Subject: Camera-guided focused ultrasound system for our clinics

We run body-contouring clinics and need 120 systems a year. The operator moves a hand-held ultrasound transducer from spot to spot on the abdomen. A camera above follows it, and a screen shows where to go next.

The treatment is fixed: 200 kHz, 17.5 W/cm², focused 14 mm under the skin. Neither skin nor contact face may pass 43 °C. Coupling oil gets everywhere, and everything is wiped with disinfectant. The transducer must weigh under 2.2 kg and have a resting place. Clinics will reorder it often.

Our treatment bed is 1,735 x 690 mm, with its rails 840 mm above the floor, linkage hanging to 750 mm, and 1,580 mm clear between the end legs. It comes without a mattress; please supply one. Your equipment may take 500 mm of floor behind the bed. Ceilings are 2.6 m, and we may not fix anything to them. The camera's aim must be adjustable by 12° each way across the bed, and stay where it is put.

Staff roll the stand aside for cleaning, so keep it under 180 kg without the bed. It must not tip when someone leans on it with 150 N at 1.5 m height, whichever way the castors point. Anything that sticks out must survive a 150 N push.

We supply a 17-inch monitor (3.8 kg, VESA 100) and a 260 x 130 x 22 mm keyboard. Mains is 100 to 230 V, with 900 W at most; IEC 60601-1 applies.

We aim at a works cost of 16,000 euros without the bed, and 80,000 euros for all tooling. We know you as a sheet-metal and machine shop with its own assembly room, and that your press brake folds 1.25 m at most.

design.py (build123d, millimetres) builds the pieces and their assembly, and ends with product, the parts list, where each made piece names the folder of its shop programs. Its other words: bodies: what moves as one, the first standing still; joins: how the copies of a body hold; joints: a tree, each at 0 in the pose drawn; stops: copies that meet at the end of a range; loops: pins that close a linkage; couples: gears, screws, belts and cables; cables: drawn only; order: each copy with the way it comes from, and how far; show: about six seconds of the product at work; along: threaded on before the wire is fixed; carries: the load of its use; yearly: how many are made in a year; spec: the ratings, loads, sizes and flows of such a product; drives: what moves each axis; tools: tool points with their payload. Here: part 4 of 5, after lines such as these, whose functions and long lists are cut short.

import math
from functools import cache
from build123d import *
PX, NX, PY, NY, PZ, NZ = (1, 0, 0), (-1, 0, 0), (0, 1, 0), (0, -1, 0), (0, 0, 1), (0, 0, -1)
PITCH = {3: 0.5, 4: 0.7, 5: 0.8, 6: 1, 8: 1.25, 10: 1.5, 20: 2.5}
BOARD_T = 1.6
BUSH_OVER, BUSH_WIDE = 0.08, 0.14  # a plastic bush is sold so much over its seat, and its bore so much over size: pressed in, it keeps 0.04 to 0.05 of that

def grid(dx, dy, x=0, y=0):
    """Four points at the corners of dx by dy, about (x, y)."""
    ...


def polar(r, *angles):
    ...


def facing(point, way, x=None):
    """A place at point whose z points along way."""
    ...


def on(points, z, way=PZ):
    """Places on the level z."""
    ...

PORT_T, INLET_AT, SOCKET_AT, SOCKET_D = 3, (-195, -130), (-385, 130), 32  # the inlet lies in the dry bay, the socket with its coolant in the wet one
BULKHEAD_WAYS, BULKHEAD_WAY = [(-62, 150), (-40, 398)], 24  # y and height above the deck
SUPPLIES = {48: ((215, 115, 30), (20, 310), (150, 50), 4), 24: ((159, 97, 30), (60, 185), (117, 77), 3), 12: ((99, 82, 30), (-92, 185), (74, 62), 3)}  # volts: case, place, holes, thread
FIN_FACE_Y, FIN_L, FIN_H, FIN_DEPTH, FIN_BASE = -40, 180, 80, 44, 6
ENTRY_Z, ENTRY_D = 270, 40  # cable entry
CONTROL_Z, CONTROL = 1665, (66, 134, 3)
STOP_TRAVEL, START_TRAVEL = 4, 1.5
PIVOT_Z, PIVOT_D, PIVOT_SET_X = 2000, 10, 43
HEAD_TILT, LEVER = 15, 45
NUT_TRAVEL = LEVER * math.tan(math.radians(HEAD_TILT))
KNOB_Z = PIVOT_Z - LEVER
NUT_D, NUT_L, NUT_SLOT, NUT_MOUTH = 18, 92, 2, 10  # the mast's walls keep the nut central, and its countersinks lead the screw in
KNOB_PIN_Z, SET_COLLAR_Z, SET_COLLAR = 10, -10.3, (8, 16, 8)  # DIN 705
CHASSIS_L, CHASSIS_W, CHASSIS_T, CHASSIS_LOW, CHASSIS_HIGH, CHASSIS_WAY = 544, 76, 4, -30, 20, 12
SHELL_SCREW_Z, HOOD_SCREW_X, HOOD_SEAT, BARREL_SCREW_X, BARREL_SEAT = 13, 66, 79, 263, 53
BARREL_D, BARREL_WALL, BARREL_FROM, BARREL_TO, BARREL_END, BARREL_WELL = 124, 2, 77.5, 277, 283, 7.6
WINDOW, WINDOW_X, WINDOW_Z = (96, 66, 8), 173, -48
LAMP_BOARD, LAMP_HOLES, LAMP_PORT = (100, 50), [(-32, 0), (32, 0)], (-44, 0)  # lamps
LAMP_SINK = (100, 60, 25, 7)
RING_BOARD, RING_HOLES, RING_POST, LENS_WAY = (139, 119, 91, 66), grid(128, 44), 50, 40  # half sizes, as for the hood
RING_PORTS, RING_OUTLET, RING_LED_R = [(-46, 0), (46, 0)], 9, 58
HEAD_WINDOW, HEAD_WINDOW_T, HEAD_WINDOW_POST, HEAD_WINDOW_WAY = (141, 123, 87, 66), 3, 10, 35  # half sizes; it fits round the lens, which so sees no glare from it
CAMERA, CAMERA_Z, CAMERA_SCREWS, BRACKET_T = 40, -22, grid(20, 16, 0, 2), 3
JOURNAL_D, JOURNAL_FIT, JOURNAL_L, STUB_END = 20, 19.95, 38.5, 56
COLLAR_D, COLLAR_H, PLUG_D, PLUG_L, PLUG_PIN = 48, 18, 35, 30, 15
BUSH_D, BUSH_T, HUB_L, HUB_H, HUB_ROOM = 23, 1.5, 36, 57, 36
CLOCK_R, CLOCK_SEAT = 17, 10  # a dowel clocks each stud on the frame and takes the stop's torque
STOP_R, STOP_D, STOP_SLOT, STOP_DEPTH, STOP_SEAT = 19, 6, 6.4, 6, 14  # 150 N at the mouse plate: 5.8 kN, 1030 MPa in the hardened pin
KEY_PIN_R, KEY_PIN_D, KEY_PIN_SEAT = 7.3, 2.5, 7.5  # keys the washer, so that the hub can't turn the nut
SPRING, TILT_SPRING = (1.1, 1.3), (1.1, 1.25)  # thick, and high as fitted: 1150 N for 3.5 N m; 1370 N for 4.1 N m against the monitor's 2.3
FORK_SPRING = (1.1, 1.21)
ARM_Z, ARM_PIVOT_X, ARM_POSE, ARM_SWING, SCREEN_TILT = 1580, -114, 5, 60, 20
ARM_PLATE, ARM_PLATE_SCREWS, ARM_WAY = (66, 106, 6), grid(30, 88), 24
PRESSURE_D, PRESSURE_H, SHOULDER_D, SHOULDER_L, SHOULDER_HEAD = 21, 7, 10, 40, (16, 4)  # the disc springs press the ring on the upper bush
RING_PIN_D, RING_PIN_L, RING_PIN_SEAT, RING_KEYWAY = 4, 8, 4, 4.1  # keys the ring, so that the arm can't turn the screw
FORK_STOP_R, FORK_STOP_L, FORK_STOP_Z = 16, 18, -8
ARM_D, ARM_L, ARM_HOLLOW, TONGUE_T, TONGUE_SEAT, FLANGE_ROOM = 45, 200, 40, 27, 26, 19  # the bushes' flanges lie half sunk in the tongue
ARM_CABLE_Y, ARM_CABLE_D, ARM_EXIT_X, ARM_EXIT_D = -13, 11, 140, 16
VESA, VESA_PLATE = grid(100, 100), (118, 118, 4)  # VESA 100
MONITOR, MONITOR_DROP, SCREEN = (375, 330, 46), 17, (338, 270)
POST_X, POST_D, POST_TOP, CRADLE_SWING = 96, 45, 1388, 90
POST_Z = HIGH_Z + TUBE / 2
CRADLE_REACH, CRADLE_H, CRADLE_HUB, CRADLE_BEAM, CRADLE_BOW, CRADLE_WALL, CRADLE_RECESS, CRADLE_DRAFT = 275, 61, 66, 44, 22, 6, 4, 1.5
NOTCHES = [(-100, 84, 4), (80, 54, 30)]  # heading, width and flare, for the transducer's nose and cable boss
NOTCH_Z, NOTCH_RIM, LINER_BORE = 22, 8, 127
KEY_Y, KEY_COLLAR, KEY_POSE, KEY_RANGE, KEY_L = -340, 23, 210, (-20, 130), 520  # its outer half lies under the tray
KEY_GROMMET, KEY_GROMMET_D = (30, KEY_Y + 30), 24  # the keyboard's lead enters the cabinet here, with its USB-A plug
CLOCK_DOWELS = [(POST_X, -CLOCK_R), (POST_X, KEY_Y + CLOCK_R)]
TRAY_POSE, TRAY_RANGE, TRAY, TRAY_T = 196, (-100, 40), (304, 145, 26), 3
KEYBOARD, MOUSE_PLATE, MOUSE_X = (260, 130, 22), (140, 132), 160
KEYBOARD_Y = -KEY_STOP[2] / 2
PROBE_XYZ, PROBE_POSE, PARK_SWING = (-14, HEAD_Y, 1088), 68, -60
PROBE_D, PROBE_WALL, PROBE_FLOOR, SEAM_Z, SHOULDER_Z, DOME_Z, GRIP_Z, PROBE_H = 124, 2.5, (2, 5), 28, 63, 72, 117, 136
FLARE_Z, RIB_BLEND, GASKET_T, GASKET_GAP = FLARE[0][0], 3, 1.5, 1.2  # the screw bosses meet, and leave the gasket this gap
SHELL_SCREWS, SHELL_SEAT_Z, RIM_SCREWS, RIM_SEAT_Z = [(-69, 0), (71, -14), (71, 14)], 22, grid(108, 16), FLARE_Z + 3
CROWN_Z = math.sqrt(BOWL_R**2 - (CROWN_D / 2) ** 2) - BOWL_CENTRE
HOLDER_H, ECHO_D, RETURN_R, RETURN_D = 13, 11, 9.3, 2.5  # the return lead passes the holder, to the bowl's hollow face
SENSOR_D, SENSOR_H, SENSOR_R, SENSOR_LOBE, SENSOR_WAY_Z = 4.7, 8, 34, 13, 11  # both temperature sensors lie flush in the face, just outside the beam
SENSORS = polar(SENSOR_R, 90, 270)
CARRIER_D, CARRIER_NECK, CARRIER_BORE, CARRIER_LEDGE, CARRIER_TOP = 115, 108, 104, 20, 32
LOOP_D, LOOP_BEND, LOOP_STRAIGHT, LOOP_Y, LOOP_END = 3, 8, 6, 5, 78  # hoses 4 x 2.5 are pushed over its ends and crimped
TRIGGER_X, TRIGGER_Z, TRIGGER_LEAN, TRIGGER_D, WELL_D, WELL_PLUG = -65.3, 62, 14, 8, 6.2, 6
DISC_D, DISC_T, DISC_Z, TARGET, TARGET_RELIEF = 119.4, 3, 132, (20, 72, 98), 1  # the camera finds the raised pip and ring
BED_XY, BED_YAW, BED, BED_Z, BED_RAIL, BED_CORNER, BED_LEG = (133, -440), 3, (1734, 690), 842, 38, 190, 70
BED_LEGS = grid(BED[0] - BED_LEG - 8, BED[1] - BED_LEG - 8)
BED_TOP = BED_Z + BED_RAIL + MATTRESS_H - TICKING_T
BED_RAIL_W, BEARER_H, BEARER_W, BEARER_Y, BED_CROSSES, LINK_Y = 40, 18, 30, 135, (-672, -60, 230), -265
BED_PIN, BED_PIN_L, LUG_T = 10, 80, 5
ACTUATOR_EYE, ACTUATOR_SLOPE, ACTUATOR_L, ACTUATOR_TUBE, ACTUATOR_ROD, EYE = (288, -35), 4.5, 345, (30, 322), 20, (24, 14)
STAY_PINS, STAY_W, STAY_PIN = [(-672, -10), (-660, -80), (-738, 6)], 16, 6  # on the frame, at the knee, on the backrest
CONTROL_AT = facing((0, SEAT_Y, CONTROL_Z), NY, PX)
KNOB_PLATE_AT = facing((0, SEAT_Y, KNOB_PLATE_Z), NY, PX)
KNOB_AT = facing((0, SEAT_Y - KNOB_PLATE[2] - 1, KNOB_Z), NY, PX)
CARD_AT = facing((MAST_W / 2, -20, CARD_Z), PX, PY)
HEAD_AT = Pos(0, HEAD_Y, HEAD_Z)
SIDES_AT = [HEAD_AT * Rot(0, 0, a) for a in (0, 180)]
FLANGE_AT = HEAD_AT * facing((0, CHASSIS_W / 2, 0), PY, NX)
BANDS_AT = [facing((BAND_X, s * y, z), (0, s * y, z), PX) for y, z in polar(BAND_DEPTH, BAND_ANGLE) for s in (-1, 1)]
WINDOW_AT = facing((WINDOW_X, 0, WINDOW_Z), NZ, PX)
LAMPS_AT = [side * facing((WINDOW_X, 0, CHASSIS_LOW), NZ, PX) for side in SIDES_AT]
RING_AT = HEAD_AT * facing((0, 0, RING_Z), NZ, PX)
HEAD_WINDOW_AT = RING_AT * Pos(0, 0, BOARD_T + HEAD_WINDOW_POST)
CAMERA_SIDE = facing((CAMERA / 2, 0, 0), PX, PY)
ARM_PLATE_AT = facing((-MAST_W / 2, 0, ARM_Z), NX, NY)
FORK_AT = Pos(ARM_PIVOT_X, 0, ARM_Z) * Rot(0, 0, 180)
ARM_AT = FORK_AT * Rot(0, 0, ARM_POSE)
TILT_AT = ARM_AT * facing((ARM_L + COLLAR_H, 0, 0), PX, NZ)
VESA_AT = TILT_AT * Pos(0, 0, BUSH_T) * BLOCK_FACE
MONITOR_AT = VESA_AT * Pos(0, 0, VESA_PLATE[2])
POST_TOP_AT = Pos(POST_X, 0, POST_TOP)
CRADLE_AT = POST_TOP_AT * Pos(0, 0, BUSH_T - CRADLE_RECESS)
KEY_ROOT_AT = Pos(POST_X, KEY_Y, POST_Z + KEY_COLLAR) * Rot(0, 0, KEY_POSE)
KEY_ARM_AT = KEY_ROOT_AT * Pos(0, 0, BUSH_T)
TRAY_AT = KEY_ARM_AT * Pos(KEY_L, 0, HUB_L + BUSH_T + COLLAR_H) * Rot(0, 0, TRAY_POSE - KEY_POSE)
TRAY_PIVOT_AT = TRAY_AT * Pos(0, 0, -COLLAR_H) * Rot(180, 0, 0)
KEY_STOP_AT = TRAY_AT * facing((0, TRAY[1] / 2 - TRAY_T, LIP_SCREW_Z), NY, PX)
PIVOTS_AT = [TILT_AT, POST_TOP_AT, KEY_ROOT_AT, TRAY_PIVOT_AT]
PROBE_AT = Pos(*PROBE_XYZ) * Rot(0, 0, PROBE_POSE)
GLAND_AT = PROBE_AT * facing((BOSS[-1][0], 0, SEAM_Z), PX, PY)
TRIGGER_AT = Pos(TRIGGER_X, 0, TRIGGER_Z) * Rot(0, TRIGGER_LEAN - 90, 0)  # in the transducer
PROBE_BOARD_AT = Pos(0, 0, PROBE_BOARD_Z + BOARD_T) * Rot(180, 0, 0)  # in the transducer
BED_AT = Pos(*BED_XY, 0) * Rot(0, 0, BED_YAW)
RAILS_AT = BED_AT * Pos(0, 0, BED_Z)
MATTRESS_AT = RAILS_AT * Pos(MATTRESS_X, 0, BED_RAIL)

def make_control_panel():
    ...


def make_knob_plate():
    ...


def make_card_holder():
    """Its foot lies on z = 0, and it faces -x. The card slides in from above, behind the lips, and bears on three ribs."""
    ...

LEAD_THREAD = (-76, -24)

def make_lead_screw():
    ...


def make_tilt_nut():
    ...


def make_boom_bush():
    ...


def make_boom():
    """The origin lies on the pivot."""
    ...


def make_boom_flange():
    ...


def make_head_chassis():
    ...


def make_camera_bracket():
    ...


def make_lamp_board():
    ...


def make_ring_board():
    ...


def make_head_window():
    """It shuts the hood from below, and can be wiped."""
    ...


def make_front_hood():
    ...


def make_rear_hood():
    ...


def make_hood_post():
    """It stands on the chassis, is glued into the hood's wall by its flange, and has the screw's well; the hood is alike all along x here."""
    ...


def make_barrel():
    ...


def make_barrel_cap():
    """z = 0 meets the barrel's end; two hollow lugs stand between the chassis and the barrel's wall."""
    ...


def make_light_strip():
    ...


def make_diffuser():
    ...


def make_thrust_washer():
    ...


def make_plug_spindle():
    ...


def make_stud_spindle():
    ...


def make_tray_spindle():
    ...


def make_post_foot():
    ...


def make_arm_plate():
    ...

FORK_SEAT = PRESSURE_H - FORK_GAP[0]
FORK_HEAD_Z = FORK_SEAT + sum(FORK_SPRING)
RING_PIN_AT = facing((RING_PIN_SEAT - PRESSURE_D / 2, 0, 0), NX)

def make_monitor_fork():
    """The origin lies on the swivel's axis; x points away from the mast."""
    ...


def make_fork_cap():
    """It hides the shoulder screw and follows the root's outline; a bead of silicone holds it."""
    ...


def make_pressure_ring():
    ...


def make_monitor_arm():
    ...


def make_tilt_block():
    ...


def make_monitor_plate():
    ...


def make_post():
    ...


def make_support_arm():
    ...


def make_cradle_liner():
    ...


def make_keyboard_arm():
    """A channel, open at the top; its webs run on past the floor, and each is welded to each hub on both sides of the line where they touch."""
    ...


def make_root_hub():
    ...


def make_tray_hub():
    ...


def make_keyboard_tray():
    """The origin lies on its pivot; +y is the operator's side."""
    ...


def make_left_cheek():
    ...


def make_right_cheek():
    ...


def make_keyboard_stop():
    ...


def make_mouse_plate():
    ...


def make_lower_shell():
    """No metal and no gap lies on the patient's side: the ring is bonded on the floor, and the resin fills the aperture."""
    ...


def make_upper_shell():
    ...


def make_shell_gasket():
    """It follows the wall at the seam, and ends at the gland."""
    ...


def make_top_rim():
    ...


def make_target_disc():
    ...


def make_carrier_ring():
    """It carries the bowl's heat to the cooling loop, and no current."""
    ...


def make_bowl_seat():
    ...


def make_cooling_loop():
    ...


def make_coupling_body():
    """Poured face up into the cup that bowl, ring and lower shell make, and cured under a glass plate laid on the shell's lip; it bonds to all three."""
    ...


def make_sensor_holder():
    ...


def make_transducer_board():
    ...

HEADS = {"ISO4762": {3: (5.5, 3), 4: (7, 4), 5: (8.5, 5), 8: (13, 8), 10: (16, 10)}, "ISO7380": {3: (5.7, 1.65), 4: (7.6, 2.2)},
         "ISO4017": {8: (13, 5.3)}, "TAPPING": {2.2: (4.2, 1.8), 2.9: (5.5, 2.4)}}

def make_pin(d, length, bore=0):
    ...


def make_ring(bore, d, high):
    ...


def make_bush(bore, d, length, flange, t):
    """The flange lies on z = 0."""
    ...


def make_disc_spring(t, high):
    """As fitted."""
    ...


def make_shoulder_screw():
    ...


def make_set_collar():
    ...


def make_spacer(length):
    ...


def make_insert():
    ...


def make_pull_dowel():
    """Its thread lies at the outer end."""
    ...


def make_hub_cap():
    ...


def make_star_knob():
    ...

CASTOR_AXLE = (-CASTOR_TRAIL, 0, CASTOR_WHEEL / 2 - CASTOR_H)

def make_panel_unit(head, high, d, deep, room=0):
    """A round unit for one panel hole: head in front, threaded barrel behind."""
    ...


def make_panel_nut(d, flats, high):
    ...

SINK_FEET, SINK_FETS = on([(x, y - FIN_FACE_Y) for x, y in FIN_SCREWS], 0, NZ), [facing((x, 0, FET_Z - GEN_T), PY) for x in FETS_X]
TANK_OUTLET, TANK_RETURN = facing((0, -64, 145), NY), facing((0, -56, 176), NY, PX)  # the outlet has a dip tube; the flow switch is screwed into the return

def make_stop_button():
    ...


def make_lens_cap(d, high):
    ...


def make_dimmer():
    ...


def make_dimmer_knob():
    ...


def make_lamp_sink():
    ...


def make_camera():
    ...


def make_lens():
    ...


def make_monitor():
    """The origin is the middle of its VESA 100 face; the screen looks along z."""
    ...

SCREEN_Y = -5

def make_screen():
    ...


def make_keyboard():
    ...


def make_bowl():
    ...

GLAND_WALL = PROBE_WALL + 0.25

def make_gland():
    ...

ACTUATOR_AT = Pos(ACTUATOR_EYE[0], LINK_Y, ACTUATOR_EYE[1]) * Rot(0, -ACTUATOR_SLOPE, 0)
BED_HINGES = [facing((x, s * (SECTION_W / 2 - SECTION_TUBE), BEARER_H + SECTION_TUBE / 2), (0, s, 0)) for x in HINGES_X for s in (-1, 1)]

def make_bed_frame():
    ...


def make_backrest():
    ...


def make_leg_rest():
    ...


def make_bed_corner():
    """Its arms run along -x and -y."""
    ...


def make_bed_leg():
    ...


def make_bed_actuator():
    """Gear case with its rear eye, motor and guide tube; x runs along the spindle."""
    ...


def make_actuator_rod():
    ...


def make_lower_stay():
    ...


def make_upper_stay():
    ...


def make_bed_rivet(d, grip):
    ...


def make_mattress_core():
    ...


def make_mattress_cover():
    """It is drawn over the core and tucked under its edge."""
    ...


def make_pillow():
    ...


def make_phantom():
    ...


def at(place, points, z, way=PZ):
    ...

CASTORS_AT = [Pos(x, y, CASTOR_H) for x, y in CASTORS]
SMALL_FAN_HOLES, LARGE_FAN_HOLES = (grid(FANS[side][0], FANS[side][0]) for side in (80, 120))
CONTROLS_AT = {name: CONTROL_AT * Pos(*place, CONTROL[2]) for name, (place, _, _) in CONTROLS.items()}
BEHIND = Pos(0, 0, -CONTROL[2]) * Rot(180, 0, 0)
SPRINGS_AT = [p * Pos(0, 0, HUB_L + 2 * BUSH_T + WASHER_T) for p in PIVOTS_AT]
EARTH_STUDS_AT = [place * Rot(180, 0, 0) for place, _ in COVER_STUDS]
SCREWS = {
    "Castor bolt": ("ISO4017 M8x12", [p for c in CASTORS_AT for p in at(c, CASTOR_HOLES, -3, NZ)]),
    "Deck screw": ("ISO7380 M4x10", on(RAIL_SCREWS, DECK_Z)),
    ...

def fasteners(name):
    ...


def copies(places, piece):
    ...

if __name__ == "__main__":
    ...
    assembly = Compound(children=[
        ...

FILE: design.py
        CARD_AT * make_card_holder(),  # Card holder-1
        CONTROL_AT * make_control_panel(),  # Control panel-1
        CONTROLS_AT["stop"] * make_panel_unit(20, 5, 16, 28, (13.3, 5)),  # Stop switch-1
        CONTROLS_AT["stop"] * make_stop_button(),  # Stop button-1
        CONTROLS_AT["stop"] * BEHIND * make_panel_nut(16, 19, 4),  # Stop switch nut-1
        CONTROLS_AT["start"] * make_panel_unit(14, 1.5, 12, 18, (10.2, 3 + START_TRAVEL)),  # Start switch-1
        CONTROLS_AT["start"] * Pos(0, 0, -1.5) * make_lens_cap(10, 5.5),  # Start button-1
        CONTROLS_AT["start"] * BEHIND * make_panel_nut(12, 14, 3),  # Start switch nut-1
        CONTROLS_AT["lamp"] * make_panel_unit(10, 1.5, 8, 18, (6.5, 3)),  # Pilot lamp-1
        CONTROLS_AT["lamp"] * Pos(0, 0, -1.5) * make_lens_cap(6.5, 5),  # Pilot lamp lens-1
        CONTROLS_AT["lamp"] * BEHIND * make_panel_nut(8, 10, 2),  # Pilot lamp nut-1
        CONTROLS_AT["dimmer"] * make_dimmer(),  # Dimmer-1
        CONTROLS_AT["dimmer"] * make_panel_nut(7, 10, 2),  # Dimmer nut-1
        CONTROLS_AT["dimmer"] * make_dimmer_knob(),  # Dimmer knob-1
        KNOB_PLATE_AT * make_knob_plate(),  # Knob plate-1
        KNOB_AT * Pos(0, 0, -1) * make_bush(8 + BUSH_WIDE, 10 + BUSH_OVER, 5.5, 15, 1),  # Knob bush-1
        KNOB_AT * make_lead_screw(),  # Lead screw-1
        KNOB_AT * Pos(0, 0, SET_COLLAR_Z) * make_set_collar(),  # Set collar-1
        KNOB_AT * facing((-8, 0, SET_COLLAR_Z), PX) * make_pin(3, 16, 1.8),  # Collar pin-1
        KNOB_AT * Pos(0, 0, 3) * make_star_knob(),  # Star knob-1
        KNOB_AT * Pos(0, 0, 27) * make_lens_cap(10, 2.4),  # Star knob cap-1
        KNOB_AT * facing((-7, 0, KNOB_PIN_Z), PX) * make_pin(3, 14, 1.8),  # Knob pin-1
        facing((0, 0, KNOB_Z), PX, PY) * make_tilt_nut(),  # Tilt nut-1
        facing((-50, 0, PIVOT_Z), PX) * make_pin(PIVOT_D, 100),  # Pivot pin-1
        facing((0, 0, PIVOT_Z), PX) * make_boom_bush(),  # Boom bush-1
        Pos(0, 0, PIVOT_Z) * make_boom(),  # Boom-1
        FLANGE_AT * make_boom_flange(),  # Boom flange-1
        HEAD_AT * make_head_chassis(),  # Head chassis-1
        HEAD_AT * Pos(*RING_PORTS[0], CHASSIS_LOW + CHASSIS_T) * make_bush(8, CHASSIS_WAY, 7, 15, 1.5),  # Head grommet-1
        HEAD_AT * make_camera_bracket(),  # Camera bracket-1
        HEAD_AT * make_camera(),  # Camera-1
        HEAD_AT * Pos(0, 0, CAMERA_Z) * make_lens(),  # Lens-1
        *copies([side * Pos(WINDOW_X, 0, CHASSIS_LOW + CHASSIS_T) for side in SIDES_AT], make_lamp_sink()),  # Lamp heat sink
        *copies(LAMPS_AT, make_lamp_board()),  # Lamp board
        RING_AT * make_ring_board(),  # Ring board-1
        *copies(at(HEAD_AT, RING_HOLES, CHASSIS_LOW, NZ), make_spacer(RING_POST)),  # Ring board spacer
        *copies(at(RING_AT, RING_HOLES, BOARD_T), make_spacer(HEAD_WINDOW_POST)),  # Window spacer
        HEAD_WINDOW_AT * make_head_window(),  # Head window-1
        SIDES_AT[0] * make_front_hood(),  # Front hood-1
        SIDES_AT[1] * make_rear_hood(),  # Rear hood-1
        *copies([side * Pos(x, 0, 0) for side in SIDES_AT for x in (-HOOD_SCREW_X, HOOD_SCREW_X)], make_hood_post()),  # Hood post
        *copies([side * facing((BARREL_TO, 0, 0), PX, NZ) for side in SIDES_AT], make_barrel_cap()),  # Barrel cap
        *copies(SIDES_AT, make_barrel()),  # Lamp barrel
        *copies([side * band for side in SIDES_AT for band in BANDS_AT], make_light_strip()),  # Light strip
        *copies([side * WINDOW_AT for side in SIDES_AT], make_diffuser()),  # Diffuser
        ARM_PLATE_AT * make_arm_plate(),  # Arm plate-1
        FORK_AT * make_monitor_fork(),  # Monitor fork-1
        ARM_AT * make_monitor_arm(),  # Monitor arm-1
        *copies([ARM_AT * facing((0, 0, s * TONGUE_SEAT / 2), (0, 0, s)) for s in (-1, 1)], make_bush(SHOULDER_D + BUSH_WIDE, 12 + BUSH_OVER, 10, 18, 1)),  # Fork bush
        ARM_AT * facing((ARM_EXIT_X, -ARM_D / 2, 0), NY) * make_bush(13, ARM_EXIT_D, 8, 19, 1.5),  # Cable bush-1
        FORK_AT * Pos(0, 0, FORK_SEAT - PRESSURE_H / 2) * make_pressure_ring(),  # Pressure ring-1
        FORK_AT * Pos(0, 0, FORK_SEAT - PRESSURE_H / 2) * RING_PIN_AT * make_pin(RING_PIN_D, RING_PIN_L),  # Ring pin-1
        *copies([FORK_AT * Pos(0, 0, FORK_SEAT + k * FORK_SPRING[0]) for k in (0, 1)], make_disc_spring(*FORK_SPRING)),  # Fork spring
        FORK_AT * Pos(0, 0, FORK_HEAD_Z) * make_shoulder_screw(),  # Shoulder screw-1
        FORK_AT * make_fork_cap(),  # Fork cap-1
        ARM_PLATE_AT * Pos(0, 0, ARM_PLATE[2]) * make_bush(20, ARM_WAY, 14, 28, 1.5),  # Arm plate grommet-1
        *copies([TILT_AT, POST_TOP_AT], make_plug_spindle()),  # Plug spindle
        KEY_ROOT_AT * make_stud_spindle(),  # Stud spindle-1
        TRAY_PIVOT_AT * make_tray_spindle(),  # Tray spindle-1
        *copies([p * facing((0, 0, z), way) for p in PIVOTS_AT for z, way in ((BUSH_T, NZ), (BUSH_T + HUB_L, PZ))], make_bush(JOURNAL_D + BUSH_WIDE, BUSH_D + BUSH_OVER, 16.5, 30, BUSH_T)),  # Pivot bush
        *copies([p * Pos(0, 0, HUB_L + 2 * BUSH_T) for p in PIVOTS_AT], make_thrust_washer()),  # Thrust washer
        *copies([p * Pos(KEY_PIN_R, 0, JOURNAL_L - KEY_PIN_SEAT) for p in PIVOTS_AT], make_pin(KEY_PIN_D, 10)),  # Washer pin
        SPRINGS_AT[0] * make_disc_spring(*TILT_SPRING),  # Tilt spring-1
        *copies(SPRINGS_AT[1:], make_disc_spring(*SPRING)),  # Disc spring
        *copies([p * Pos(STOP_R, 0, -STOP_SEAT) for p in PIVOTS_AT], make_pin(STOP_D, STOP_SEAT + STOP_DEPTH)),  # Stop pin
        FORK_AT * facing((FORK_STOP_R, 0, FORK_STOP_Z), NZ) * make_pull_dowel(),  # Fork stop pin-1
        *copies(on(CLOCK_DOWELS, POST_Z - CLOCK_SEAT), make_pin(STOP_D, 2 * CLOCK_SEAT)),  # Stud dowel
        *copies([p * Pos(0, 0, BUSH_T + HUB_H) for p in PIVOTS_AT[:3]], make_hub_cap()),  # Hub cap
        *copies([p * facing((0, -22, z), PY) for p, z in ((TILT_AT, -COLLAR_H - PLUG_PIN), (POST_TOP_AT, -COLLAR_H - PLUG_PIN), (Pos(POST_X, 0, POST_Z), COLLAR_H + PLUG_PIN))], make_pin(5, 44, 3)),  # Cross pin
        TILT_AT * Pos(0, 0, BUSH_T) * make_tilt_block(),  # Tilt block-1
        VESA_AT * make_monitor_plate(),  # Monitor plate-1
        MONITOR_AT * make_monitor(),  # Monitor-1
        MONITOR_AT * Pos(0, SCREEN_Y, MONITOR[2] - 4) * make_screen(),  # Screen-1
        Pos(POST_X, 0, POST_Z + COLLAR_H) * make_post_foot(),  # Post foot-1
        Pos(POST_X, 0, POST_Z + COLLAR_H) * make_post(),  # Post-1
        CRADLE_AT * make_support_arm(),  # Support arm-1
        CRADLE_AT * Pos(CRADLE_REACH, 0, 0) * make_cradle_liner(),  # Cradle liner-1
        KEY_ARM_AT * make_keyboard_arm(),  # Keyboard arm-1
        KEY_ARM_AT * make_root_hub(),  # Root hub-1
        KEY_ARM_AT * Pos(KEY_L, 0, 0) * make_tray_hub(),  # Tray hub-1
        TRAY_AT * make_keyboard_tray(),  # Keyboard tray-1
        TRAY_AT * Pos(MOUSE_X, 0, -TRAY_T) * make_mouse_plate(),  # Mouse plate-1
        TRAY_AT * make_left_cheek(),  # Left cheek-1
        TRAY_AT * make_right_cheek(),  # Right cheek-1
        KEY_STOP_AT * make_keyboard_stop(),  # Keyboard stop-1
        TRAY_AT * Pos(0, KEYBOARD_Y, TRAY_T) * make_keyboard(),  # Keyboard-1
        PROBE_AT * make_lower_shell(),  # Lower shell-1
        PROBE_AT * Pos(0, 0, SEAM_Z - GASKET_GAP / 2) * make_shell_gasket(),  # Shell gasket-1
        PROBE_AT * make_upper_shell(),  # Upper shell-1
        *copies(at(PROBE_AT, RIM_SCREWS, FLARE_Z), make_insert()),  # Rim insert
        PROBE_AT * make_top_rim(),  # Top rim-1
        PROBE_AT * Pos(0, 0, DISC_Z) * make_target_disc(),  # Target disc-1
        PROBE_AT * make_carrier_ring(),  # Carrier ring-1
        PROBE_AT * Pos(0, 0, CARRIER_LEDGE + LOOP_D / 2) * make_cooling_loop(),  # Cooling loop-1
        PROBE_AT * make_bowl_seat(),  # Bowl seat-1
        PROBE_AT * make_bowl(),  # Focusing bowl-1
        PROBE_AT * make_coupling_body(),  # Coupling body-1
        PROBE_AT * Pos(0, 0, CROWN_Z) * make_sensor_holder(),  # Sensor holder-1
        PROBE_AT * Pos(0, 0, CROWN_Z) * make_lens_cap(ECHO_D, 14),  # Echo sensor-1
        PROBE_AT * Pos(*SENSORS[0]) * make_ring(0, SENSOR_D, SENSOR_H),  # Infrared sensor-1
        PROBE_AT * Pos(*SENSORS[1]) * make_ring(0, SENSOR_D, SENSOR_H),  # Thermocouple-1
        PROBE_AT * PROBE_BOARD_AT * make_transducer_board(),  # Transducer board-1
        *copies(at(PROBE_AT, SHELL_SCREWS, SHELL_SEAT_Z - HEADS["TAPPING"][2.9][1], NZ), make_pin(WELL_D + 0.2, WELL_PLUG)),  # Well plug
        PROBE_AT * TRIGGER_AT * make_panel_unit(11, 2, TRIGGER_D, 14),  # Trigger-1
        GLAND_AT * make_gland(),  # Gland-1
        GLAND_AT * Pos(0, 0, -GLAND_WALL - 5) * make_ring(20, 26, 5),  # Gland nut-1
        RAILS_AT * make_bed_frame(),  # Bed frame-1
        RAILS_AT * make_backrest(),  # Backrest-1
        RAILS_AT * make_leg_rest(),  # Leg rest-1
        *copies([RAILS_AT * place for place in BED_HINGES], make_pin(BED_PIN, BED_PIN_L)),  # Bed hinge pin
        *copies([BED_AT * Pos(x, y, BED_Z) * Rot(0, 0, a) for (x, y), a in zip(BED_LEGS, (180, 90, 270, 0))], make_bed_corner()),  # Bed corner
        *copies(at(BED_AT, BED_LEGS, 0), make_bed_leg()),  # Bed leg
        RAILS_AT * ACTUATOR_AT * make_bed_actuator(),  # Bed actuator-1
        RAILS_AT * ACTUATOR_AT * make_actuator_rod(),  # Actuator rod-1
        *copies([RAILS_AT * ACTUATOR_AT * facing((x, 0, 0), PY) for x in (0, ACTUATOR_L)], make_bed_rivet(BED_PIN, EYE[1] + 2 * LUG_T)),  # Actuator pin
        RAILS_AT * make_lower_stay(),  # Lower stay-1
        RAILS_AT * make_upper_stay(),  # Upper stay-1
        *copies([RAILS_AT * facing((x, LINK_Y - LUG_T / 2, z), PY) for x, z in STAY_PINS], make_bed_rivet(STAY_PIN, 2 * LUG_T)),  # Stay pin
        MATTRESS_AT * make_mattress_core(),  # Mattress core-1
        MATTRESS_AT * make_mattress_cover(),  # Mattress cover-1
        BED_AT * Pos(-715, 0, BED_TOP) * make_pillow(),  # Pillow-1
        Pos(*PROBE_XYZ[:2], BED_TOP) * make_phantom(),  # Abdomen phantom-1
        *fasteners("Castor bolt"),  # Castor bolt
        *fasteners("Deck screw"),  # Deck screw
        *fasteners("Foot screw"),  # Foot screw
        *fasteners("Foot bolt"),  # Foot bolt
        *fasteners("Transformer bolt"),  # Transformer bolt
        *fasteners("Limiter screw"),  # Limiter screw
        *fasteners("Computer screw"),  # Computer screw
        *fasteners("Power panel screw"),  # Power panel screw
        *fasteners("Generator screw"),  # Generator screw
        *fasteners("Cooler screw"),  # Cooler screw
        *fasteners("Pump and tank screw"),  # Pump and tank screw
        *fasteners("Pulser screw"),  # Pulser screw
        *fasteners("Bulkhead screw"),  # Bulkhead screw
        *fasteners("Earth stud"),  # Earth stud
        *fasteners("Large supply screw"),  # Large supply screw
        *fasteners("Small supply screw"),  # Small supply screw
        *fasteners("Filter screw"),  # Filter screw
        *fasteners("Safety board screw"),  # Safety board screw
        *fasteners("Generator board screw"),  # Generator board screw
        *fasteners("Heat sink screw"),  # Heat sink screw
        *fasteners("Transistor screw"),  # Transistor screw
        *fasteners("Generator fan screw"),  # Generator fan screw
        *fasteners("Radiator screw"),  # Radiator screw
        *fasteners("Inlet screw"),  # Inlet screw
        *fasteners("Front cover screw"),  # Front cover screw
        *fasteners("Rear cover screw"),  # Rear cover screw
        *fasteners("Connector panel screw"),  # Connector panel screw
        *fasteners("Bond screw"),  # Bond screw
        *fasteners("Top cover screw"),  # Top cover screw
        *fasteners("Control panel screw"),  # Control panel screw
        *fasteners("Card holder screw"),  # Card holder screw
        *fasteners("Bottle holder screw"),  # Bottle holder screw
        *fasteners("Cap screw"),  # Cap screw
        *fasteners("Pivot set screw"),  # Pivot set screw
        *fasteners("Knob plate screw"),  # Knob plate screw
        *fasteners("Head bolt"),  # Head bolt
        *fasteners("Camera screw"),  # Camera screw
        *fasteners("Camera bracket screw"),  # Camera bracket screw
        *fasteners("Lamp screw"),  # Lamp screw
        *fasteners("Window screw"),  # Window screw
        *fasteners("Hood screw"),  # Hood screw
        *fasteners("Barrel screw"),  # Barrel screw
        *fasteners("Fork screw"),  # Fork screw
        *fasteners("Arm plate screw"),  # Arm plate screw
        *fasteners("Block screw"),  # Block screw
        *fasteners("Monitor screw"),  # Monitor screw
        *fasteners("Tray screw"),  # Tray screw
        *fasteners("Cheek screw"),  # Cheek screw
        *fasteners("Keyboard stop screw"),  # Keyboard stop screw
        *fasteners("Transducer board screw"),  # Transducer board screw
        *fasteners("Shell screw"),  # Shell screw
        *fasteners("Rim screw"),  # Rim screw
        *fasteners("Transformer nut"),  # Transformer nut
        *fasteners("Earth nut"),  # Earth nut
        *fasteners("Cover earth nut"),  # Cover earth nut
        *fasteners("Fan nut"),  # Fan nut
        *fasteners("Stud nut"),  # Stud nut
        *fasteners("Pivot nut"),  # Pivot nut
    ])


# ---- The product

def made(name, material, finish):
    return {name: {"folder": name.lower().replace(" ", "_"), "material": material, "finish": finish}}


def unit(name, material, finish, grams, threads=(), **more):
    return {"bought": name, "material": material, "finish": finish, "grams": grams, **({"threads": list(threads)} if threads else {}), **more}


def thread(male, d, pitch, start, end):
    return {"male": male, "d": d, "pitch": pitch, "from": list(start), "to": list(end)}


def axial(male, d, pitch, start, end):
    return [thread(male, d, pitch, (0, 0, start), (0, 0, end))]


def taps(places, d, depth):
    return [thread(False, d, PITCH[d], place.position, (place * Pos(0, 0, -depth)).position) for place in places]


def names(name, *numbers):
    """The copies of a piece: those given, or all of a fastener."""
    return [f"{name}-{n}" for n in numbers or range(1, len(SCREWS[name][1]) + 1 if name in SCREWS else 2)]


def each(*pieces):
    return [copy for name in pieces for copy in names(name)]


def point(place, *xyz):
    return [round(v, 3) for v in (place * Pos(*xyz or (0, 0, 0))).position]


def way(place, sign=1):
    return [round(sign * v, 6) for v in place.z_axis.direction]


def put(what, direction=PZ, travel=50):
    return {"put": each(what) if isinstance(what, str) and what[0] != "@" else [what] if isinstance(what, str) else what, "from": list(direction), "travel": travel}


def drive(*kinds):
    """Each screw or nut goes in along its axis; those that look the same way share a step."""
    steps = []
    for name in kinds:
        size, places = SCREWS[name]
        ways = {}
        for copy, place in zip(names(name), places):
            ways.setdefault(tuple(v + 0.0 for v in way(place)), []).append(copy)
        steps += [put(group, direction, float(size.partition("x")[2] or 15) + 3) for direction, group in ways.items()]
    return steps


def group(name, *steps):
    return {"group": name, "steps": [s for step in steps for s in (step if isinstance(step, list) else [step])]}


def first(*copies_):
    return {"put": list(copies_)}


def cover(k):
    """A cover with its earth stud."""
    inward = way(EARTH_STUDS_AT[k - 1])
    return [first(COVERS[k - 1]), put(names("Cover earth stud", k), [-v for v in inward], 15), put(names("Cover earth washer", k), inward, 15), put(names("Cover earth nut", k), inward, 15)]


def hub(k, name, steps):
    """A hub with its two bushes, built aside."""
    place = PIVOTS_AT[k - 1]
    return group(name, steps, put(names("Pivot bush", 2 * k - 1), way(place, -1), 20), put(names("Pivot bush", 2 * k), way(place), 45))


def spring(k):
    return "Tilt spring-1" if k == 1 else f"Disc spring-{k - 1}"


def friction_pack(k):
    return [put([copy], way(PIVOTS_AT[k - 1]), 25) for copy in [f"Thrust washer-{k}", spring(k), f"Pivot nut-{k}"] + names("Hub cap", k) * (k < 4)]


def pins(k):
    """The stop pin and the washer's pin of a spindle."""
    return put([f"Stop pin-{k}", f"Washer pin-{k}"], way(PIVOTS_AT[k - 1]))


def hinge(name, base, moves, place, limits=None, **more):
    return {"name": name, "type": "hinge", "on": base, "moves": moves, "at": point(place), "axis": way(place), **({"range": list(limits)} if limits else {}), **more}


GREY, BLUE, DARK, SILVER = "#9a9690 paint", "#4f7f9f paint", "#55534f paint", "#c4c4c2 paint"
STEEL, SHEET, BAR, ALU_SHEET, STAINLESS = "mild steel S235", "steel DC01", "aluminium 6061-T6", "aluminium 5052-H32", "stainless steel 303"
PIECES = {}
for material, finish, listed in [
        (STEEL, DARK, ["Long rail", "Cross rail", "Post rail", "Upright", "Castor plate", "Socket plate", "Floor plate", "Connector panel"]),
        (STEEL, "zinc steel", ["Deck", "Mast foot"]),
        (STEEL, "#b4b1ac paint", ["Boom", "Boom flange"]),
        (SHEET, DARK, ["Front panel", "Rear panel", "End cover"]),
        (SHEET, "zinc steel", ["Cooler bracket"]),
        ("structural steel S355", BLUE, ["Keyboard arm", "Keyboard tray", "Mouse plate"]),
        ("ABS V0", "#8d8880 plastic", ["Mast collar"]),
        (ALU_SHEET, "#8d8880 paint", ["Top cover"]),
        (ALU_SHEET, "aluminium", ["Bulkhead", "Power panel", "Generator tray", "Generator hood", "Head chassis", "Camera bracket"]),
        (ALU_SHEET, "#aaa7a2 paint", ["Control panel"]),
        (ALU_SHEET, "#d8d6d2 paint", ["Bottle holder"]),
        ("resin", "clear", ["Card holder"]),
        ("aluminium 6063-T6", GREY, ["Mast", "Lamp barrel"]),
        (BAR, "#aaa7a2 paint", ["Mast cap", "Knob plate"]),
        (BAR, GREY, ["Arm plate", "Monitor fork", "Monitor arm", "Tilt block", "Monitor plate", "Post"]),
        (STEEL, BLUE, ["Root hub", "Tray hub"]),
        ("aluminium A356", BLUE, ["Support arm"]),
        (STAINLESS, "stainless steel", ["Lead screw", "Plug spindle", "Stud spindle", "Tray spindle", "Post foot", "Pressure ring"]),
        ("stainless steel 304", "stainless steel", ["Thrust washer"]),
        ("phosphor bronze", "bronze", ["Tilt nut", "Boom bush"]),
        ("ABS V0", GREY, ["Front hood", "Rear hood"]),
        ("PA12", GREY, ["Hood post", "Barrel cap", "Fork cap"]),
        ("PBT-GF30", SILVER, ["Lower shell", "Upper shell", "Top rim"]),
        ("rubber NBR", "grey rubber", ["Shell gasket"]),
        ("foam", "white foam", ["Mattress core"]),
        ("fabric", "#ece8ea fabric", ["Mattress cover"]),
        ("PA12", SILVER, ["Cradle liner"]),
        ("PA12", "white plastic", ["Sensor holder", "Bowl seat"]),
        ("acetal (POM)", "black plastic", ["Left cheek", "Right cheek", "Keyboard stop"]),
        ("acrylic", "clear", ["Head window"]),
        ("acrylic", "#e6e4df plastic", ["Light strip", "Diffuser"]),
        ("acrylic", "black plastic", ["Target disc"]),
        ("brass C360", "brass", ["Carrier ring"]),
        ("copper", "copper", ["Cooling loop"]),
        ("FR4", "green", ["Safety board", "Generator board", "Transducer board"]),
        ("FR4", "white", ["Lamp board", "Ring board"])]:
    for name in listed:
        PIECES |= made(name, material, finish)
PIECES["Lead screw"]["threads"] = axial(True, 8, PITCH[8], *LEAD_THREAD)
PIECES["Tilt nut"]["threads"] = [thread(False, 8, PITCH[8], (-NUT_D / 2, 0, 0), (NUT_D / 2, 0, 0))]

CASTOR = "braked swivel castor for apparatus, 100 mm wheel, 110 kg"
SOCKET = "hybrid panel socket M32, two coax, eight signal and two drip-free fluid contacts"
STOP, START = "short emergency stop button, latching, two NC contacts, 24 V 3 A", "panel push button 12 mm, momentary, 2 A"
PILOT, DIMMER = "panel indicator lamp 8 mm, LED, 24 V DC, amber", "potentiometer 16 mm, 10k, M7 bush"
SMALL_FAN, LARGE_FAN = "ball-bearing fan 80 mm, 24 V 2 W", "ball-bearing fan 120 mm, 24 V 4 W"
KNOB, LCD = "star knob 40, DIN 6336, bore 8, cross-drilled", "LCD monitor 17 inch, 12 V 30 W, coax video input, VESA 100"
GLAND, COUCH = "sealing cable gland M20 with a round nut, for 12 mm cable", "treatment bed 1735 x 690 with backrest and leg rest, without a mattress"
POLYMER = ("filled pa6 with solid lubricant", "dark grey plastic")
PIECES |= {name: {"bought": size} for name, (size, _) in SCREWS.items()} | {
    "Foot dowel": {"bought": "ISO2338 8x24"}, "Pivot pin": {"bought": "ISO2338 10x100"}, "Deck dowel": {"bought": "ISO2338 4x8"}, "Ring pin": {"bought": "ISO2338 4x8"},
    "Fork stop pin": unit("hardened pull dowel pin 6 m6 x 18, steel, ISO 8735, with an M4 thread for the puller", "hardened steel, 60 HRC", "ground steel", 3.4),
    **{name: unit(f"hardened dowel pin {size}, steel, ISO 8734", "hardened steel, 60 HRC", "ground steel", grams) for name, size, grams in (
        ("Stop pin", "6 m6 x 20", 4.4), ("Stud dowel", "6 m6 x 20", 4.4), ("Washer pin", "2.5 m6 x 10", 0.4))},
    "Standoff": {"bought": "STANDOFF M3x8"}, "Cover earth stud": {"bought": "STUD M4x12"}, "Bottle holder nut": {"bought": "CLINCH M4"}, "Rim insert": {"bought": "INSERT M3x6"},
    "Cover earth washer": {"bought": "ISO7089 M4"},

    "Well plug": unit("silicone plug for a 6.2 mm hole, 6 long", "silicone", "grey rubber", 0.2),
    "Cross pin": unit("slotted spring pin ISO 8752 5 x 44", "spring steel", "stainless steel", 4),
    "Knob pin": unit("slotted spring pin ISO 8752 3 x 14", "spring steel", "stainless steel", 0.5),
    "Shoulder screw": unit("low-head fitted shoulder bolt, 10 f9 x 40, thread M8 with a nylon locking patch", "steel", "blackened steel", 35, axial(True, 8, PITCH[8], -40, -53)),
    **{name: unit(f"disc spring DIN 2093 A, 20 x 10.2 x 1.1, 1520 N, 1.55 high when free, {high} as fitted", "spring steel 51CrV4", "blackened steel", 2) for name, (_, high) in (
        ("Disc spring", SPRING), ("Fork spring", FORK_SPRING), ("Tilt spring", TILT_SPRING))},
    "Set collar": unit("set collar DIN 705 B, 8 x 16 x 8, drilled for a pin", "steel", "zinc steel", 9),
    "Collar pin": unit("slotted spring pin ISO 8752 3 x 16", "spring steel", "stainless steel", 0.6),
    "Pivot bush": unit("flanged plain bush 20 x 23 x 16.5, flange 30, plastic", *POLYMER, 3.1),
    "Fork bush": unit("flanged plain bush 10 x 12 x 10, flange 18, plastic", *POLYMER, 0.7),
    "Knob bush": unit("flanged plain bush 8 x 10 x 5.5, flange 15, plastic", *POLYMER, 0.4),
    **{name: unit(f"hexagon spacer M3 x {length}, male and female, 5.5 across", "nickel brass", "nickel", length / 5, axial(True, 3, PITCH[3], 0, -6) + axial(False, 3, PITCH[3], length, length - 7))
       for name, length in (("Ring board spacer", RING_POST), ("Window spacer", HEAD_WINDOW_POST))},
    "Amplifier heat sink": unit("catalogue heat sink 180 x 80 x 44, 0.6 K/W under a fan, supplied tapped", "aluminium", "aluminium", 620, taps(SINK_FEET, 4, FIN_BASE) + taps(SINK_FETS, 3, FIN_BASE)),
    "Lamp heat sink": unit("catalogue heat sink 100 x 60 x 25, 4 K/W, supplied tapped", "aluminium", "aluminium", 215, taps(on(LAMP_HOLES, 0, NZ), 3, LAMP_SINK[3])),
    "Hub cap": unit("flush barbed plug for a 36 mm hole", "LDPE", "#4f7f9f plastic", 2, flexible=True),
    "Grommet": unit("rubber grommet for a 25 mm hole, 25 x 19, 2 mm panel", "rubber", "black rubber", 3, flexible=True),
    **{name: unit(f"push-in cable grommet for a {hole} mm hole, {hole} x {bore}", "rubber", "black rubber", grams) for name, hole, bore, grams in (
        ("Head grommet", CHASSIS_WAY, 8, 1), ("Cable bush", ARM_EXIT_D, 13, 1), ("Top grommet", KEY_GROMMET_D, 20, 2), ("Arm plate grommet", ARM_WAY, 20, 2.5), ("Mast grommet", ENTRY_D, 34, 5), ("Bulkhead grommet", BULKHEAD_WAY, 20, 2))},
    "Castor top": unit(CASTOR, "zinc steel", "zinc steel", 295), "Castor fork": unit(CASTOR, "zinc steel", "zinc steel", 424), "Castor wheel": unit(CASTOR, "rubber", "grey", 208),
    "Mains inlet": unit("medical power entry module C14, 250 V 10 A, two-pole switch and two fuses", "pa6", "black plastic", 30),
    "Umbilical socket": unit(SOCKET, "nickel brass", "nickel", 110, axial(True, SOCKET_D, 1.5, 0, -20)),
    "Socket nut": unit(SOCKET, "nickel brass", "nickel", 18, axial(False, SOCKET_D, 1.5, 0, 5)),
    "Umbilical plug": unit("hybrid cable plug, push-pull, two coax, eight signal and two fluid contacts", "nickel brass", "nickel", 160),
    "Computer": unit("industrial computer, 230 V 250 W, with camera and I/O cards", "steel", "#c9c6bd paint", 9000),
    "Echo pulser": unit("ultrasonic pulser-receiver module, 24 V 3 W, with USB and an echo gate that closes a contact", "aluminium", "black paint", 240),
    "Transformer": unit("toroidal medical isolation transformer 1 kVA, 100/115/200/230 V to 230 V, with thermal fuse", "steel", "black plastic", 11000),
    "Inrush limiter": unit("enclosed inrush limiter for transformers, 100 to 240 V 16 A, 20 ohms with bypass relay and thermal fuse", "pa6", "grey plastic", 150),
    "Mains filter": unit("medical mains filter 250 V 10 A", "steel", "nickel", 180),
    **{name: unit(f"enclosed power supply {rating}", "aluminium", "aluminium", grams, taps(on(grid(*SUPPLIES[volts][2]), 0, NZ), SUPPLIES[volts][3], 5)) for name, volts, rating, grams in (
        ("Amplifier supply", 48, "48 V 350 W, 7.3 A, 215 x 115 x 30", 760), ("Control supply", 24, "24 V 150 W, 6.5 A, 159 x 97 x 30", 480), ("Monitor supply", 12, "12 V 50 W, 4.2 A, 99 x 82 x 30", 230))},
    "Power transistor": unit("MOSFET IRFP140N 100 V, TO-247, with an insulating pad", "plastic", "black plastic", 6),
    "Generator fan frame": unit(SMALL_FAN, "pbt, glass-filled", "black plastic", 44), "Generator fan rotor": unit(SMALL_FAN, "pbt, glass-filled", "dark grey plastic", 30),
    "Radiator fan frame": unit(LARGE_FAN, "pbt, glass-filled", "black plastic", 102), "Radiator fan rotor": unit(LARGE_FAN, "pbt, glass-filled", "dark grey plastic", 70),
    "Radiator": unit("liquid radiator for a 120 fan, 300 W", "copper", "black paint", 600, taps(on(LARGE_FAN_HOLES, 0, NZ), 4, 10)),
    "Pump": unit("magnet-drive coolant pump 24 V 15 W, on a rubber foot", "pa6", "black plastic", 520),
    "Flow switch": unit("reed flow switch G1/4, 0.2 l/min, 24 V", "brass", "brass", 60, axial(True, 13.2, 1.337, 0, -8)),
    "Coolant tank": unit("coolant tank 1.3 l, filled", "HDPE", "white plastic", 1500, [thread(False, 13.2, 1.337, TANK_RETURN.position, point(TANK_RETURN, 0, 0, -10))]),
    "Stop switch": unit(STOP, "pa6", "black plastic", 10, axial(True, 16, 1, 0, -10)), "Stop button": unit(STOP, "pa6", "red plastic", 6), "Stop switch nut": unit(STOP, "pa6", "grey plastic", 1.5, axial(False, 16, 1, 0, 4)),
    "Start switch": unit(START, "stainless steel 304", "stainless steel", 5, axial(True, 12, 0.75, 0, -12)), "Start button": unit(START, "pa6", "green plastic", 0.5), "Start switch nut": unit("panel nut M12 x 0.75, 14 across", "nickel brass", "nickel", 1, axial(False, 12, 0.75, 0, 3)),
    "Pilot lamp": unit(PILOT, "nickel brass", "nickel", 4, axial(True, 8, 0.75, 0, -12)), "Pilot lamp lens": unit(PILOT, "pc", "#d9822b plastic", 0.1), "Pilot lamp nut": unit("panel nut M8 x 0.75, 10 across", "nickel brass", "nickel", 0.6, axial(False, 8, 0.75, 0, 2)),
    "Dimmer": unit(DIMMER, "steel", "nickel", 7, axial(True, 7, 0.75, -CONTROL[2], 6)), "Dimmer nut": unit(DIMMER, "steel", "nickel", 0.7, axial(False, 7, 0.75, 0, 2)),
    "Dimmer knob": unit("control knob 15, push-on for a knurled 6 mm shaft", "ABS", "black plastic", 2),
    "Star knob": unit(KNOB, "pa6, glass-filled", "black plastic", 20), "Star knob cap": unit(KNOB, "steel", "nickel", 1),
    "Camera": unit("colour video camera, C-mount, 2 W over its coax", "aluminium", "black paint", 110, axial(False, 25.4, 0.794, CAMERA_Z, CAMERA_Z + 6) + taps([CAMERA_SIDE * Pos(*p) for p in CAMERA_SCREWS], 3, 6)),
    "Lens": unit("C-mount lens 8 mm f/1.4", "aluminium", "black paint", 120, axial(True, 25.4, 0.794, 0, 4)),
    "Monitor": unit(LCD, "ABS", "#cfcdc6 plastic", 3300, taps(on(VESA, 0, NZ), 4, 9)), "Screen": unit(LCD, "glass", "#8fa9c4 plastic", 500),
    "Keyboard": unit("compact USB keyboard with touch pad and a 2 m lead", "ABS", "#3a3a3a plastic", 480),
    "Focusing bowl": unit("piezoceramic focusing bowl 200 kHz, R54 x 10, silvered on both faces, bare on its edges and 2 mm beside them", "ceramic", "#d8c36a paint", 600),
    "Coupling body": unit("two-part polyurethane potting resin", "rubber", "#d08a4a rubber", 180),
    "Echo sensor": unit("ultrasonic echo sensor in a can, 11 x 14", "aluminium", "red paint", 4),
    "Infrared sensor": unit("infrared thermopile sensor in an insulating nylon sleeve with a sealed polyethylene window, 4.7 x 8", "pa6", "white plastic", 0.3),
    "Thermocouple": unit("thermocouple probe type K in a thin-tipped, insulating nylon sheath, 4.7 x 8", "pa6", "white plastic", 0.4),
    "Trigger": unit("sealed miniature push switch 8 mm, 24 V 0.1 A", "pa6", "#d9b0a0 plastic", 2),
    "Gland": unit(GLAND, "pa6", "grey plastic", 13, axial(True, 20, 1.5, 0, -9)), "Gland nut": unit(GLAND, "pa6", "grey plastic", 2, axial(False, 20, 1.5, 0, 5)),
    "Bed frame": unit(COUCH, "aluminium", "#b5b5b3 paint", 9500), "Bed corner": unit(COUCH, "pa6", "black plastic", 450), "Bed leg": unit(COUCH, "aluminium", "#a5a5a3 paint", 1500),
    "Backrest": unit(COUCH, "aluminium", "black paint", 2400), "Leg rest": unit(COUCH, "aluminium", "black paint", 1900), "Bed hinge pin": unit(COUCH, "steel", "zinc steel", 48),
    "Bed actuator": unit(COUCH, "pa6", "black plastic", 1300), "Actuator rod": unit(COUCH, "aluminium", "black paint", 90), "Actuator pin": unit(COUCH, "steel", "zinc steel", 21),
    "Lower stay": unit(COUCH, "steel", "brass", 50), "Upper stay": unit(COUCH, "steel", "brass", 78), "Stay pin": unit(COUCH, "steel", "zinc steel", 4.5),
    "Pillow": unit("pillow 490 x 500", "foam", "white fabric", 500, prop=True),  # the clinic's own; it only lies on the bed
    "Abdomen phantom": unit("abdomen phantom, in place of the patient", "silicone", "#d3a07c rubber", 15000, prop=True),
}

FOUR = (1, 2, 3, 4)
COVERS = each("Front panel", "Rear panel", "Connector panel") + names("End cover", 1, 2) + ["Top cover-1"]
BED_PARTS = (each("Bed frame", "Backrest", "Leg rest", "Bed actuator", "Actuator rod", "Lower stay", "Upper stay") + names("Actuator pin", 1, 2) + names("Stay pin", 1, 2, 3)
             + [copy for name in ("Bed corner", "Bed leg", "Bed hinge pin") for copy in names(name, *FOUR)])


def spindle_side(k):
    return [f"{name}-{k}" for name in ("Thrust washer", "Washer pin", "Pivot nut", "Stop pin")] + [spring(k)]


def hub_side(k):
    return names("Pivot bush", 2 * k - 1, 2 * k) + names("Hub cap", k) * (k < 4)


BODIES = {
    "stand": [],
    "head": each("Boom", "Boom bush", "Boom flange", "Head chassis", "Head grommet", "Camera bracket", "Camera", "Lens", "Ring board", "Head window", "Front hood", "Rear hood", "Head bolt", "Camera screw", "Camera bracket screw", "Lamp screw", "Window screw", "Hood screw", "Barrel screw")
    + [copy for name in ("Lamp heat sink", "Lamp board", "Lamp barrel", "Barrel cap", "Diffuser") for copy in names(name, 1, 2)] + names("Light strip", *FOUR) + names("Hood post", *FOUR) + names("Ring board spacer", *FOUR) + names("Window spacer", *FOUR),
    "knob": each("Lead screw", "Set collar", "Collar pin", "Star knob", "Star knob cap", "Knob pin"),
    "tilt nut": each("Tilt nut"),
    "monitor arm": each("Monitor arm", "Cable bush", "Plug spindle", "Cross pin") + names("Fork bush", 1, 2) + spindle_side(1),
    "monitor": each("Tilt block", "Monitor plate", "Monitor", "Screen", "Block screw", "Monitor screw") + hub_side(1),
    "support arm": each("Support arm", "Cradle liner") + hub_side(2),
    "keyboard arm": each("Keyboard arm", "Root hub", "Tray hub") + hub_side(3) + hub_side(4),
    "tray": each("Tray spindle", "Keyboard tray", "Mouse plate", "Keyboard", "Left cheek", "Right cheek", "Keyboard stop", "Tray screw", "Cheek screw", "Keyboard stop screw") + spindle_side(4),
    "stop button": each("Stop button"),
    "start button": each("Start button"),
    "transducer": each("Lower shell", "Shell gasket", "Upper shell", "Top rim", "Target disc", "Carrier ring", "Cooling loop", "Bowl seat", "Focusing bowl", "Coupling body", "Sensor holder", "Echo sensor", "Infrared sensor", "Thermocouple",
                       "Transducer board", "Trigger", "Gland", "Gland nut", "Transducer board screw", "Shell screw", "Rim screw") + names("Well plug", 1, 2, 3) + names("Rim insert", *FOUR),
    **{f"castor {k}": names("Castor fork", k) for k in FOUR}, **{f"wheel {k}": names("Castor wheel", k) for k in FOUR},
}

FRAME_WELDS = ([(f"Cross rail-{c}", f"Long rail-{r}") for c in range(1, 7) for r in ((1, 2) if c < 5 else (3, 4))] + [("Post rail-1", f"Long rail-{r}") for r in (3, 4)]
               + [(f"Upright-{k}", f"Long rail-{r + (k + 1) % 2}") for k in FOUR for r in (1, 3)]
               + [(f"Castor plate-{k}", rail) for k in FOUR for rail in (f"Long rail-{2 - k % 2}", f"Cross rail-{(k + 1) // 2}")]
               + [("Socket plate-1", f"Cross rail-{c}") for c in (3, 4)] + [("Floor plate-1", "Cross rail-2"), ("Floor plate-2", "Cross rail-1")])
JOINS = {
    "weld": FRAME_WELDS + [("Boom flange-1", "Boom-1"), ("Root hub-1", "Keyboard arm-1"), ("Tray hub-1", "Keyboard arm-1"), ("Mouse plate-1", "Keyboard tray-1")],
    "press": [(f"Standoff-{k}", "Power panel-1" if k < 7 else "Generator tray-1") for k in range(1, 13)] + list(zip(names("Cover earth stud", *range(1, 7)), COVERS))
    + [(f"{pin}-{k}", seat) for pin, seat in (("Foot dowel", "Socket plate-1"), ("Stud dowel", "Post rail-1"), ("Fork bush", "Monitor arm-1"), ("Bulkhead grommet", "Bulkhead-1"), ("Bottle holder nut", "Top cover-1")) for k in (1, 2)]
    + [(dowel, "Deck-1") for dowel in names("Deck dowel", *FOUR)] + [(plug, "Lower shell-1") for plug in names("Well plug", 1, 2, 3)] + [(insert, "Upper shell-1") for insert in names("Rim insert", *FOUR)]
    + [(f"Pivot bush-{k}", ("Tilt block-1", "Support arm-1", "Root hub-1", "Tray hub-1")[(k - 1) // 2]) for k in range(1, 9)]
    + [pair for pin in ("Stop pin", "Washer pin") for pair in zip(names(pin, *FOUR), ("Plug spindle-1", "Plug spindle-2", "Stud spindle-1", "Tray spindle-1"))]
    + list(zip(names("Hub cap", 1, 2, 3), ("Tilt block-1", "Support arm-1", "Root hub-1")))
    + list(zip(names("Cross pin", 1, 2, 3), ("Plug spindle-1", "Plug spindle-2", "Post foot-1")))
    + list(zip(each("Head grommet", "Cable bush", "Arm plate grommet", "Mast grommet", "Top grommet"), each("Head chassis", "Monitor arm", "Arm plate", "Mast", "Top cover")))
    + [("Fork stop pin-1", "Monitor fork-1"), ("Ring pin-1", "Pressure ring-1"), ("Knob bush-1", "Knob plate-1"), ("Knob pin-1", "Lead screw-1"), ("Collar pin-1", "Lead screw-1"), ("Dimmer knob-1", "Dimmer-1"), ("Pilot lamp lens-1", "Pilot lamp-1"),
       ("Umbilical plug-1", "Umbilical socket-1")],
    "glue": [("Mast collar-1", "Top cover-1"), ("Boom bush-1", "Boom-1"), ("Fork cap-1", "Monitor fork-1"), ("Plug spindle-1", "Monitor arm-1"), ("Plug spindle-2", "Post-1"), ("Post foot-1", "Post-1"), ("Cradle liner-1", "Support arm-1"),
             ("Target disc-1", "Top rim-1"), ("Focusing bowl-1", "Bowl seat-1"), ("Bowl seat-1", "Carrier ring-1"), ("Carrier ring-1", "Lower shell-1"), ("Sensor holder-1", "Focusing bowl-1"),
             ("Echo sensor-1", "Sensor holder-1"), ("Infrared sensor-1", "Lower shell-1"), ("Thermocouple-1", "Lower shell-1"), ("Trigger-1", "Upper shell-1"),
             ("Shell gasket-1", "Lower shell-1")]  # the gasket is self-adhesive on this side only, so that the shells can be opened
    + list(zip(names("Hood post", *FOUR), ["Front hood-1"] * 2 + ["Rear hood-1"] * 2))
    + [("Coupling body-1", wetted) for wetted in each("Focusing bowl", "Carrier ring", "Lower shell")]
    + [(f"Light strip-{k}", f"Lamp barrel-{(k + 1) // 2}") for k in FOUR] + [(f"{name}-{k}", f"Lamp barrel-{k}") for name in ("Diffuser", "Barrel cap") for k in (1, 2)],
    "solder": [("Cooling loop-1", "Carrier ring-1")] + [(f"Power transistor-{k}", "Generator board-1") for k in (1, 2)],
    "rests": [("Mattress core-1", section) for section in each("Bed frame", "Backrest", "Leg rest")] + [("Pillow-1", "Mattress cover-1"), ("Abdomen phantom-1", "Mattress cover-1")],
}

PARKED_AT = CRADLE_AT * Rot(0, 0, PARK_SWING) * Pos(CRADLE_REACH, 0, NOTCH_Z - PROBE_FLOOR[0])
PARK_TURN, PARK_LIFT, CARRY, NODE_STEP = PARK_SWING + NOTCHES[1][0] - PROBE_POSE, PARKED_AT.position.Z - PROBE_XYZ[2], 400, 9
SWUNG = complex(*polar(1, PARK_TURN)[0])
POLE = (complex(PARKED_AT.position.X, PARKED_AT.position.Y) - complex(*PROBE_XYZ[:2]) * SWUNG) / (1 - SWUNG)
KNOB_TURN = 360 * NUT_TRAVEL / PITCH[8]
JOINTS = [
    hinge("head tilt", "stand", "head", facing((0, 0, PIVOT_Z), PX), (-HEAD_TILT, HEAD_TILT)),
    hinge("tilt knob", "stand", "knob", KNOB_AT, (-KNOB_TURN, KNOB_TURN)),
    {"name": "tilt nut", "type": "slide", "on": "stand", "moves": "tilt nut", "at": [0, 0, KNOB_Z], "axis": list(PY), "range": [-NUT_TRAVEL, NUT_TRAVEL]},
    hinge("monitor swivel", "stand", "monitor arm", FORK_AT, (-ARM_SWING - ARM_POSE, ARM_SWING - ARM_POSE), holds_by=["Pressure ring-1", "Fork bush-2"]),
    hinge("monitor tilt", "monitor arm", "monitor", TILT_AT, (-SCREEN_TILT, SCREEN_TILT), holds_by=["Thrust washer-1", "Pivot bush-2"]),
    hinge("support swivel", "stand", "support arm", POST_TOP_AT, (-CRADLE_SWING, CRADLE_SWING), holds_by=["Thrust washer-2", "Pivot bush-4"]),
    hinge("keyboard swivel", "stand", "keyboard arm", KEY_ROOT_AT, KEY_RANGE, holds_by=["Thrust washer-3", "Pivot bush-6"]),
    hinge("tray swivel", "keyboard arm", "tray", TRAY_AT, TRAY_RANGE, holds_by=["Thrust washer-4", "Pivot bush-8"]),
    *[{"name": name, "type": "slide", "on": "stand", "moves": f"{name} button", "at": point(CONTROLS_AT[name]), "axis": list(PY), "range": [0, travel]}
      for name, travel in (("stop", STOP_TRAVEL), ("start", START_TRAVEL))],
    {"name": "transducer", "type": "turn-slide", "on": "stand", "moves": "transducer", "at": [round(POLE.real, 2), round(POLE.imag, 2), PROBE_XYZ[2]], "axis": list(PZ),
     "range": {"slide": [0, CARRY], "turn": [PARK_TURN, NODE_STEP]}, "loose": True, "holds_by": "hand"},
    *[hinge(f"castor {k}", "stand", f"castor {k}", place) for k, place in zip(FOUR, CASTORS_AT)],
    *[hinge(f"wheel {k}", f"castor {k}", f"wheel {k}", place * facing(CASTOR_AXLE, PY)) for k, place in zip(FOUR, CASTORS_AT)],
]
STOPS = [{"joint": joint["name"], "at": end, "between": pair} for joint, pair in zip(
    [JOINTS[0], *JOINTS[3:8]], (["Boom-1", "Mast cap-1"], ["Fork stop pin-1", "Monitor arm-1"], ["Stop pin-1", "Tilt block-1"], ["Stop pin-2", "Support arm-1"], ["Stop pin-3", "Root hub-1"], ["Stop pin-4", "Tray hub-1"])) for end in joint["range"]]

ARM_OUT, ARM_SIDE, VIEWER = way(TILT_AT), way(TILT_AT * facing((0, 0, 0), PY)), way(VESA_AT)
BOSS_WAY = way(GLAND_AT)
ORDER = group(
    "all",
    group("frame", first("Long rail-1"), put(names("Cross rail", *FOUR), PY), put(names("Long rail", 2), PY), put(names("Castor plate", *FOUR), NZ), put("Socket plate"), put(names("Floor plate", 1, 2)), put(names("Upright", *FOUR)),
          put(names("Long rail", 3, 4)), put(names("Cross rail", 5, 6) + ["Post rail-1"])),
    first("@frame"),
    [step for k in FOUR for step in [put([f"Castor {part}-{k}" for part in ("top", "fork", "wheel")], NZ)]], put("Castor bolt", NZ, 112),
    group("deck", first("Deck-1"), put(names("Deck dowel", *FOUR), PZ, 15)),
    {"put": ["@deck"], "path": [[0, 0, 2], [0, -560, 0]]}, drive("Deck screw", "Earth stud", "Earth nut", "Bond screw"), put(names("Foot dowel", 1, 2), PZ, 30),
    group("bulkhead", first("Bulkhead-1"), put(names("Bulkhead grommet", 1, 2), PX, 15)), put("@bulkhead", NY, 560), drive("Bulkhead screw"),
    group("mast", first("Mast-1"), put("Mast grommet", NY, 15), put("Mast foot", NZ), drive("Foot screw")),
    {"put": ["@mast"], "path": [[0, 0, 20], [-30, -45, 0], [0, 0, 500]]}, drive("Foot bolt"),
    put("Transformer", NY, 350), drive("Transformer bolt", "Transformer nut"), put("Inrush limiter", NY, 100), drive("Limiter screw"),
    put("Computer", PZ, 500), {"put": ["Echo pulser-1"], "path": [[0, 0, 20], [0, 150, 0]]}, drive("Computer screw", "Pulser screw"),
    group("power", first("Power panel-1"), put(names("Standoff", *range(1, 7)), NY, 12), put(each("Amplifier supply", "Control supply", "Monitor supply", "Mains filter"), PY), drive("Large supply screw", "Small supply screw", "Filter screw"),
          put("Safety board", PY), drive("Safety board screw")),
    put("@power", PZ, 500), drive("Power panel screw"),
    group("generator", first("Generator tray-1"), put(names("Standoff", *range(7, 13)), NZ, 12), put(names("Grommet", 1), NX, 10), put(names("Grommet", 2), PX, 10),
          put(each("Generator fan frame", "Generator fan rotor"), PZ, 120), drive("Generator fan screw", "Fan nut"), put("Amplifier heat sink", PZ, 120), drive("Heat sink screw"),
          {"put": ["Generator board-1"], "path": [[0, 0, 2], [-12, 0, 0], [0, 0, 120]]}, drive("Generator board screw"), put(names("Power transistor", 1, 2), PZ, 120), drive("Transistor screw"), put("Generator hood", PZ, 120)),
    {"put": ["@generator"], "path": [[0, 0, 8], [0, -300, 0]]}, drive("Generator screw"),
    group("cooler", first("Cooler bracket-1"), put("Radiator", PX), put(each("Radiator fan frame", "Radiator fan rotor"), NX), drive("Radiator screw")),
    {"put": ["@cooler"], "path": [[0, 0, 10], [-40, 0, 0], [0, 0, 500]]}, drive("Cooler screw"),
    put("Pump", PZ, 500), group("tank", first("Coolant tank-1"), put("Flow switch", NY, 12)), put("@tank", PZ, 500), drive("Pump and tank screw"),
    group("post", first("Post-1"), put("Post foot", NZ), put(names("Plug spindle", 2)), put(names("Cross pin", 2, 3), PY), pins(2)), put(names("Stud dowel", 1, 2)), put("@post", PZ, 70),
    group("keyboard spindle", first("Stud spindle-1"), pins(3)), put("@keyboard spindle", PZ, 70),
    [{"put": [nut], "path": [[0, 0, -30], [0, way_out, 0]]} for nut, way_out in zip(names("Stud nut"), (160, -160))],
    group("connectors", cover(3), put(each("Mains inlet", "Umbilical socket"), PY), put("Socket nut", NY), drive("Inlet screw")), put("@connectors", PY), drive("Connector panel screw"),
    group("top", cover(6), put(names("Bottle holder nut", 1, 2), NX, 10), put("Top grommet", PZ, 15)), put("@top", PZ, 1400), drive("Top cover screw"), put("Mast collar", PZ, 1400),
